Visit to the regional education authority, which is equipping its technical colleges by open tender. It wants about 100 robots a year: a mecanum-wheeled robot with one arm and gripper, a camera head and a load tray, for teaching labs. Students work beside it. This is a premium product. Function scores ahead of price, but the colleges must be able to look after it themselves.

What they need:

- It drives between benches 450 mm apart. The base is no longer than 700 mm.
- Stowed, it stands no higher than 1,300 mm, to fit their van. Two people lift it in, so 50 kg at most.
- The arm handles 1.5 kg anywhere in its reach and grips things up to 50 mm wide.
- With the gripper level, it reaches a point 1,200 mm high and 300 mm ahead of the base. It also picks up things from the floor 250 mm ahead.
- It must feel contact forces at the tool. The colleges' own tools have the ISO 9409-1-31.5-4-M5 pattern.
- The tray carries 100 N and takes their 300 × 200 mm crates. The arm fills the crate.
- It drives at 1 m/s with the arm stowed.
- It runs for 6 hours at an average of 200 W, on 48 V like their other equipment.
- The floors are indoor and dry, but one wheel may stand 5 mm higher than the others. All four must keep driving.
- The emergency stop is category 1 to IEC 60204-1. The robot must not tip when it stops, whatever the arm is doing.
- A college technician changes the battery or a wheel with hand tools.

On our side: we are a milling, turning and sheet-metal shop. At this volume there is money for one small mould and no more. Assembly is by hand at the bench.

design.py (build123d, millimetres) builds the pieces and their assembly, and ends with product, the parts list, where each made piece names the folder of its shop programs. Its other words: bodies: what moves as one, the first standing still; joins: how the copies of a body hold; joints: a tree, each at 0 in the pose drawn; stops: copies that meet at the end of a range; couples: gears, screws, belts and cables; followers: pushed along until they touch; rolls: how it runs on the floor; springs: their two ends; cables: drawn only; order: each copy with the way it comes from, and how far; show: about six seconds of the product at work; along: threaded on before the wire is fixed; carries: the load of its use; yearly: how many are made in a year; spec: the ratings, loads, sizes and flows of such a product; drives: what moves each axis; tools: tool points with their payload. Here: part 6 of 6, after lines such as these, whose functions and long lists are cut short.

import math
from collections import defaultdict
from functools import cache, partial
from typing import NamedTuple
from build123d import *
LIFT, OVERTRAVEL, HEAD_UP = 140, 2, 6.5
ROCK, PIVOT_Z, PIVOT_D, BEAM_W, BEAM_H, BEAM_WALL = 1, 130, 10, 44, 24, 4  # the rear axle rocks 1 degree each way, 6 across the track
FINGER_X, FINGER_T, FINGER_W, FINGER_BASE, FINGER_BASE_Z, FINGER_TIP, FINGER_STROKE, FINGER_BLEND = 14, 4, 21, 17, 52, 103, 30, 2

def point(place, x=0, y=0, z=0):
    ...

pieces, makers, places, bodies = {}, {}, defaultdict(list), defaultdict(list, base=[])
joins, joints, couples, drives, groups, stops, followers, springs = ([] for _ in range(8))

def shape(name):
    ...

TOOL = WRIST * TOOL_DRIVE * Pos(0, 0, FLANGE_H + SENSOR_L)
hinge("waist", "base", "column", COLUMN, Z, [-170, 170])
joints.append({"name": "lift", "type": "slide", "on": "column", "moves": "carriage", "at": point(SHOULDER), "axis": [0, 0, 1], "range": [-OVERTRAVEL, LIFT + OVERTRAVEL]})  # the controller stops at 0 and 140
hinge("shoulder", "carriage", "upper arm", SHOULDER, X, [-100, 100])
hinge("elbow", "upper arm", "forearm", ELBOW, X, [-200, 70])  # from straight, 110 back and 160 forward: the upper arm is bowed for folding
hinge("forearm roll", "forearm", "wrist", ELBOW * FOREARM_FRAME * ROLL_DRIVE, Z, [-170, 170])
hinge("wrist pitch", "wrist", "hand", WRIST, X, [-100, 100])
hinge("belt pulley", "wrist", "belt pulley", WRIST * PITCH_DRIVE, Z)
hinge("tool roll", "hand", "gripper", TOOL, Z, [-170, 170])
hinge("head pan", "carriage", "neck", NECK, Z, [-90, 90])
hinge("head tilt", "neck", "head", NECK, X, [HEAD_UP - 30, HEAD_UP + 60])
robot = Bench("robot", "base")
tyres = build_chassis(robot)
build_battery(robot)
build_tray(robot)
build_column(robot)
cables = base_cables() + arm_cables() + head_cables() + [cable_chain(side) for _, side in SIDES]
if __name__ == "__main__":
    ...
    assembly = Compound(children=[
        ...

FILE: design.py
        *[at * shape("Cable tube 14") for at in places["Cable tube 14"]],  # Cable tube 14
        *[at * shape("Output encoder ring 14") for at in places["Output encoder ring 14"]],  # Output encoder ring 14
        *[at * shape("Standoff M3x16") for at in places["Standoff M3x16"]],  # Standoff M3x16
        *[at * shape("Small drive board") for at in places["Small drive board"]],  # Small drive board
        *[at * shape("Encoder reader 14") for at in places["Encoder reader 14"]],  # Encoder reader 14
        *[at * shape("Lip seal 14") for at in places["Lip seal 14"]],  # Lip seal 14
        *[at * shape("Cap screw M4x100") for at in places["Cap screw M4x100"]],  # Cap screw M4x100
        *[at * shape("Collar") for at in places["Collar"]],  # Collar
        *[at * shape("Wrist body") for at in places["Wrist body"]],  # Wrist body
        *[at * shape("Dowel 3x16") for at in places["Dowel 3x16"]],  # Dowel 3x16
        *[at * shape("Diamond pin 3x16") for at in places["Diamond pin 3x16"]],  # Diamond pin 3x16
        *[at * shape("Hand housing") for at in places["Hand housing"]],  # Hand housing
        *[at * shape("Hand cap") for at in places["Hand cap"]],  # Hand cap
        *[at * shape("Right wrist cheek") for at in places["Right wrist cheek"]],  # Right wrist cheek
        *[at * shape("Left wrist cheek") for at in places["Left wrist cheek"]],  # Left wrist cheek
        *[at * shape("Pulley") for at in places["Pulley"]],  # Pulley
        *[at * shape("Cap screw M3x10") for at in places["Cap screw M3x10"]],  # Cap screw M3x10
        *[at * shape("Belt") for at in places["Belt"]],  # Belt
        *[at * shape("Hand pulley") for at in places["Hand pulley"]],  # Hand pulley
        *[at * shape("Eccentric") for at in places["Eccentric"]],  # Eccentric
        *[at * shape("Belt idler") for at in places["Belt idler"]],  # Belt idler
        *[at * shape("Belt idler inner ring") for at in places["Belt idler inner ring"]],  # Belt idler inner ring
        *[at * shape("Idler shim") for at in places["Idler shim"]],  # Idler shim
        *[at * shape("Countersunk screw M5x16") for at in places["Countersunk screw M5x16"]],  # Countersunk screw M5x16
        *[at * shape("Wrist cover") for at in places["Wrist cover"]],  # Wrist cover
        *[at * shape("Gripper body") for at in places["Gripper body"]],  # Gripper body
        *[at * shape("Gripper servo") for at in places["Gripper servo"]],  # Gripper servo
        *[at * shape("Gripper servo shaft") for at in places["Gripper servo shaft"]],  # Gripper servo shaft
        *[at * shape("Countersunk screw M3x8") for at in places["Countersunk screw M3x8"]],  # Countersunk screw M3x8
        *[at * shape("Pinion") for at in places["Pinion"]],  # Pinion
        *[at * shape("Rack") for at in places["Rack"]],  # Rack
        *[at * shape("Slide strip") for at in places["Slide strip"]],  # Slide strip
        *[at * shape("Finger") for at in places["Finger"]],  # Finger
        *[at * shape("Finger pad") for at in places["Finger pad"]],  # Finger pad
        *[at * shape("Cap screw M2.5x20") for at in places["Cap screw M2.5x20"]],  # Cap screw M2.5x20
        *[at * shape("Camera bracket") for at in places["Camera bracket"]],  # Camera bracket
        *[at * shape("Countersunk screw M3x10") for at in places["Countersunk screw M3x10"]],  # Countersunk screw M3x10
        *[at * shape("Wrist camera") for at in places["Wrist camera"]],  # Wrist camera
        *[at * shape("Wrist camera glass") for at in places["Wrist camera glass"]],  # Wrist camera glass
        *[at * shape("Camera plug") for at in places["Camera plug"]],  # Camera plug
        *[at * shape("Force sensor") for at in places["Force sensor"]],  # Force sensor
        *[at * shape("Cap screw M3x16") for at in places["Cap screw M3x16"]],  # Cap screw M3x16
        *[at * shape("Tool adapter") for at in places["Tool adapter"]],  # Tool adapter
        *[at * shape("Grommet 10x7.5") for at in places["Grommet 10x7.5"]],  # Grommet 10x7.5
        *[at * shape("Countersunk screw M5x12") for at in places["Countersunk screw M5x12"]],  # Countersunk screw M5x12
        *[at * shape("Cap screw M3x30") for at in places["Cap screw M3x30"]],  # Cap screw M3x30
        *[at * shape("Dowel 4x12") for at in places["Dowel 4x12"]],  # Dowel 4x12
        *[at * shape("Diamond pin 4x12") for at in places["Diamond pin 4x12"]],  # Diamond pin 4x12
        *[at * shape("Left cheek") for at in places["Left cheek"]],  # Left cheek
        *[at * shape("Countersunk screw M4x16") for at in places["Countersunk screw M4x16"]],  # Countersunk screw M4x16
        *[at * shape("Elbow cap") for at in places["Elbow cap"]],  # Elbow cap
        *[at * shape("Cap screw M2.5x8") for at in places["Cap screw M2.5x8"]],  # Cap screw M2.5x8
        *[at * shape("Right cheek") for at in places["Right cheek"]],  # Right cheek
        *[at * shape("Left arm cover") for at in places["Left arm cover"]],  # Left arm cover
        *[at * shape("Right arm cover") for at in places["Right arm cover"]],  # Right arm cover
        *[at * shape("Left mast") for at in places["Left mast"]],  # Left mast
        *[at * shape("Cable clip") for at in places["Cable clip"]],  # Cable clip
        *[at * shape("Guide rail") for at in places["Guide rail"]],  # Guide rail
        *[at * shape("Guide block") for at in places["Guide block"]],  # Guide block
        *[at * shape("Countersunk screw M5x20") for at in places["Countersunk screw M5x20"]],  # Countersunk screw M5x20
        *[at * shape("Right mast") for at in places["Right mast"]],  # Right mast
        *[at * shape("Countersunk screw M5x25") for at in places["Countersunk screw M5x25"]],  # Countersunk screw M5x25
        *[at * shape("Shoulder cap") for at in places["Shoulder cap"]],  # Shoulder cap
        *[at * shape("Bearing 6804 outer ring") for at in places["Bearing 6804 outer ring"]],  # Bearing 6804 outer ring
        *[at * shape("Bearing 6804 inner ring") for at in places["Bearing 6804 inner ring"]],  # Bearing 6804 inner ring
        *[at * shape("Set screw") for at in places["Set screw"]],  # Set screw
        *[at * shape("Left side plate") for at in places["Left side plate"]],  # Left side plate
        *[at * shape("Lower buffer") for at in places["Lower buffer"]],  # Lower buffer
        *[at * shape("Upper buffer") for at in places["Upper buffer"]],  # Upper buffer
        *[at * shape("Chain anchor") for at in places["Chain anchor"]],  # Chain anchor
        *[at * shape("Cable coupling") for at in places["Cable coupling"]],  # Cable coupling
        *[at * shape("Countersunk screw M5x30") for at in places["Countersunk screw M5x30"]],  # Countersunk screw M5x30
        *[at * shape("Countersunk screw M3x6") for at in places["Countersunk screw M3x6"]],  # Countersunk screw M3x6
        *[at * shape("Arch cover") for at in places["Arch cover"]],  # Arch cover
        *[at * shape("Right side plate") for at in places["Right side plate"]],  # Right side plate
        *[at * shape("Pan housing") for at in places["Pan housing"]],  # Pan housing
        *[at * shape("Neck actuator") for at in places["Neck actuator"]],  # Neck actuator
        *[at * shape("Neck actuator output") for at in places["Neck actuator output"]],  # Neck actuator output
        *[at * shape("Top plate") for at in places["Top plate"]],  # Top plate
        *[at * shape("Countersunk screw M4x25") for at in places["Countersunk screw M4x25"]],  # Countersunk screw M4x25
        *[at * shape("Top trim") for at in places["Top trim"]],  # Top trim
        *[at * shape("Countersunk screw M3x16") for at in places["Countersunk screw M3x16"]],  # Countersunk screw M3x16
        *[at * shape("Dowel 3x12") for at in places["Dowel 3x12"]],  # Dowel 3x12
        *[at * shape("Diamond pin 3x12") for at in places["Diamond pin 3x12"]],  # Diamond pin 3x12
        *[at * shape("Neck dome") for at in places["Neck dome"]],  # Neck dome
        *[at * shape("Cap screw M3x12") for at in places["Cap screw M3x12"]],  # Cap screw M3x12
        *[at * shape("Neck fork") for at in places["Neck fork"]],  # Neck fork
        *[at * shape("Tilt drum") for at in places["Tilt drum"]],  # Tilt drum
        *[at * shape("Tilt cap") for at in places["Tilt cap"]],  # Tilt cap
        *[at * shape("Fork plug") for at in places["Fork plug"]],  # Fork plug
        *[at * shape("Neck cap") for at in places["Neck cap"]],  # Neck cap
        *[at * shape("Head base") for at in places["Head base"]],  # Head base
        *[at * shape("Grommet 12x3") for at in places["Grommet 12x3"]],  # Grommet 12x3
        *[at * shape("Camera angle") for at in places["Camera angle"]],  # Camera angle
        *[at * shape("Head camera") for at in places["Head camera"]],  # Head camera
        *[at * shape("Head camera glass") for at in places["Head camera glass"]],  # Head camera glass
        *[at * shape("Head shell") for at in places["Head shell"]],  # Head shell
        *[at * shape("Insert") for at in places["Insert"]],  # Insert
        *[at * shape("Countersunk screw M3x20") for at in places["Countersunk screw M3x20"]],  # Countersunk screw M3x20
        *[at * shape("Head face") for at in places["Head face"]],  # Head face
    ])

product = {
    "name": "Single-arm mecanum mobile manipulator",
    "yearly": 100,
    "pieces": pieces,
    "bodies": dict(bodies),
    "joins": joins,
    "joints": joints,
    "stops": [{"joint": "lift", "at": -OVERTRAVEL, "between": ["Left mast-1", "Lower buffer-1"]}, {"joint": "lift", "at": LIFT + OVERTRAVEL, "between": ["Left mast-1", "Upper buffer-1"]},
              {"joint": "rear axle", "at": -ROCK, "between": ["Hanger-1", "Rocker pad-1"]}, {"joint": "rear axle", "at": ROCK, "between": ["Hanger-2", "Rocker pad-2"]}, *stops],
    "followers": followers,
    "springs": springs,
    "couples": couples,
    "drives": drives,
    "tools": [{"on": "Gripper body-1", "at": point(TOOL, z=FINGER_TIP - 20), "payload_kg": 1.5}],
    "rolls": {"along": [0, -1, 0], "wheels": tyres},
    "cables": cables,
    "order": groups + robot.steps,
    "carries": [{"on": ["Tray top-1"], "newtons": 100}],
    "show": [
        {"move": {"roll": 350, "head tilt": 30, "head pan": -45}, "seconds": 1.2},
        {"move": {"head pan": 0, "lift": 100, "shoulder": 55, "elbow": -35, "wrist pitch": 60, "tool roll": 90, "grip": 130}, "seconds": 1.4},
        {"move": {"lift": 20, "grip": -20}, "seconds": 0.8},
        {"move": {"lift": LIFT, "shoulder": 10, "elbow": 5, "forearm roll": 60, "waist": 90, "head tilt": 50}, "seconds": 1.2},
        {"move": {"waist": 170, "forearm roll": 0, "lift": 30, "shoulder": 20, "elbow": 40, "wrist pitch": 30, "tool roll": 0}, "seconds": 1.2},
        {"move": {"grip": 130}, "seconds": 0.4},
        {"move": {"waist": 0, "lift": 0, "shoulder": 0, "elbow": 0, "wrist pitch": 0, "grip": 0, "head tilt": 0}, "seconds": 1.6},
    ],
    "spec": {"grams": 50000, "volts": 48, "watts": 200, "run_hours": 6},
}
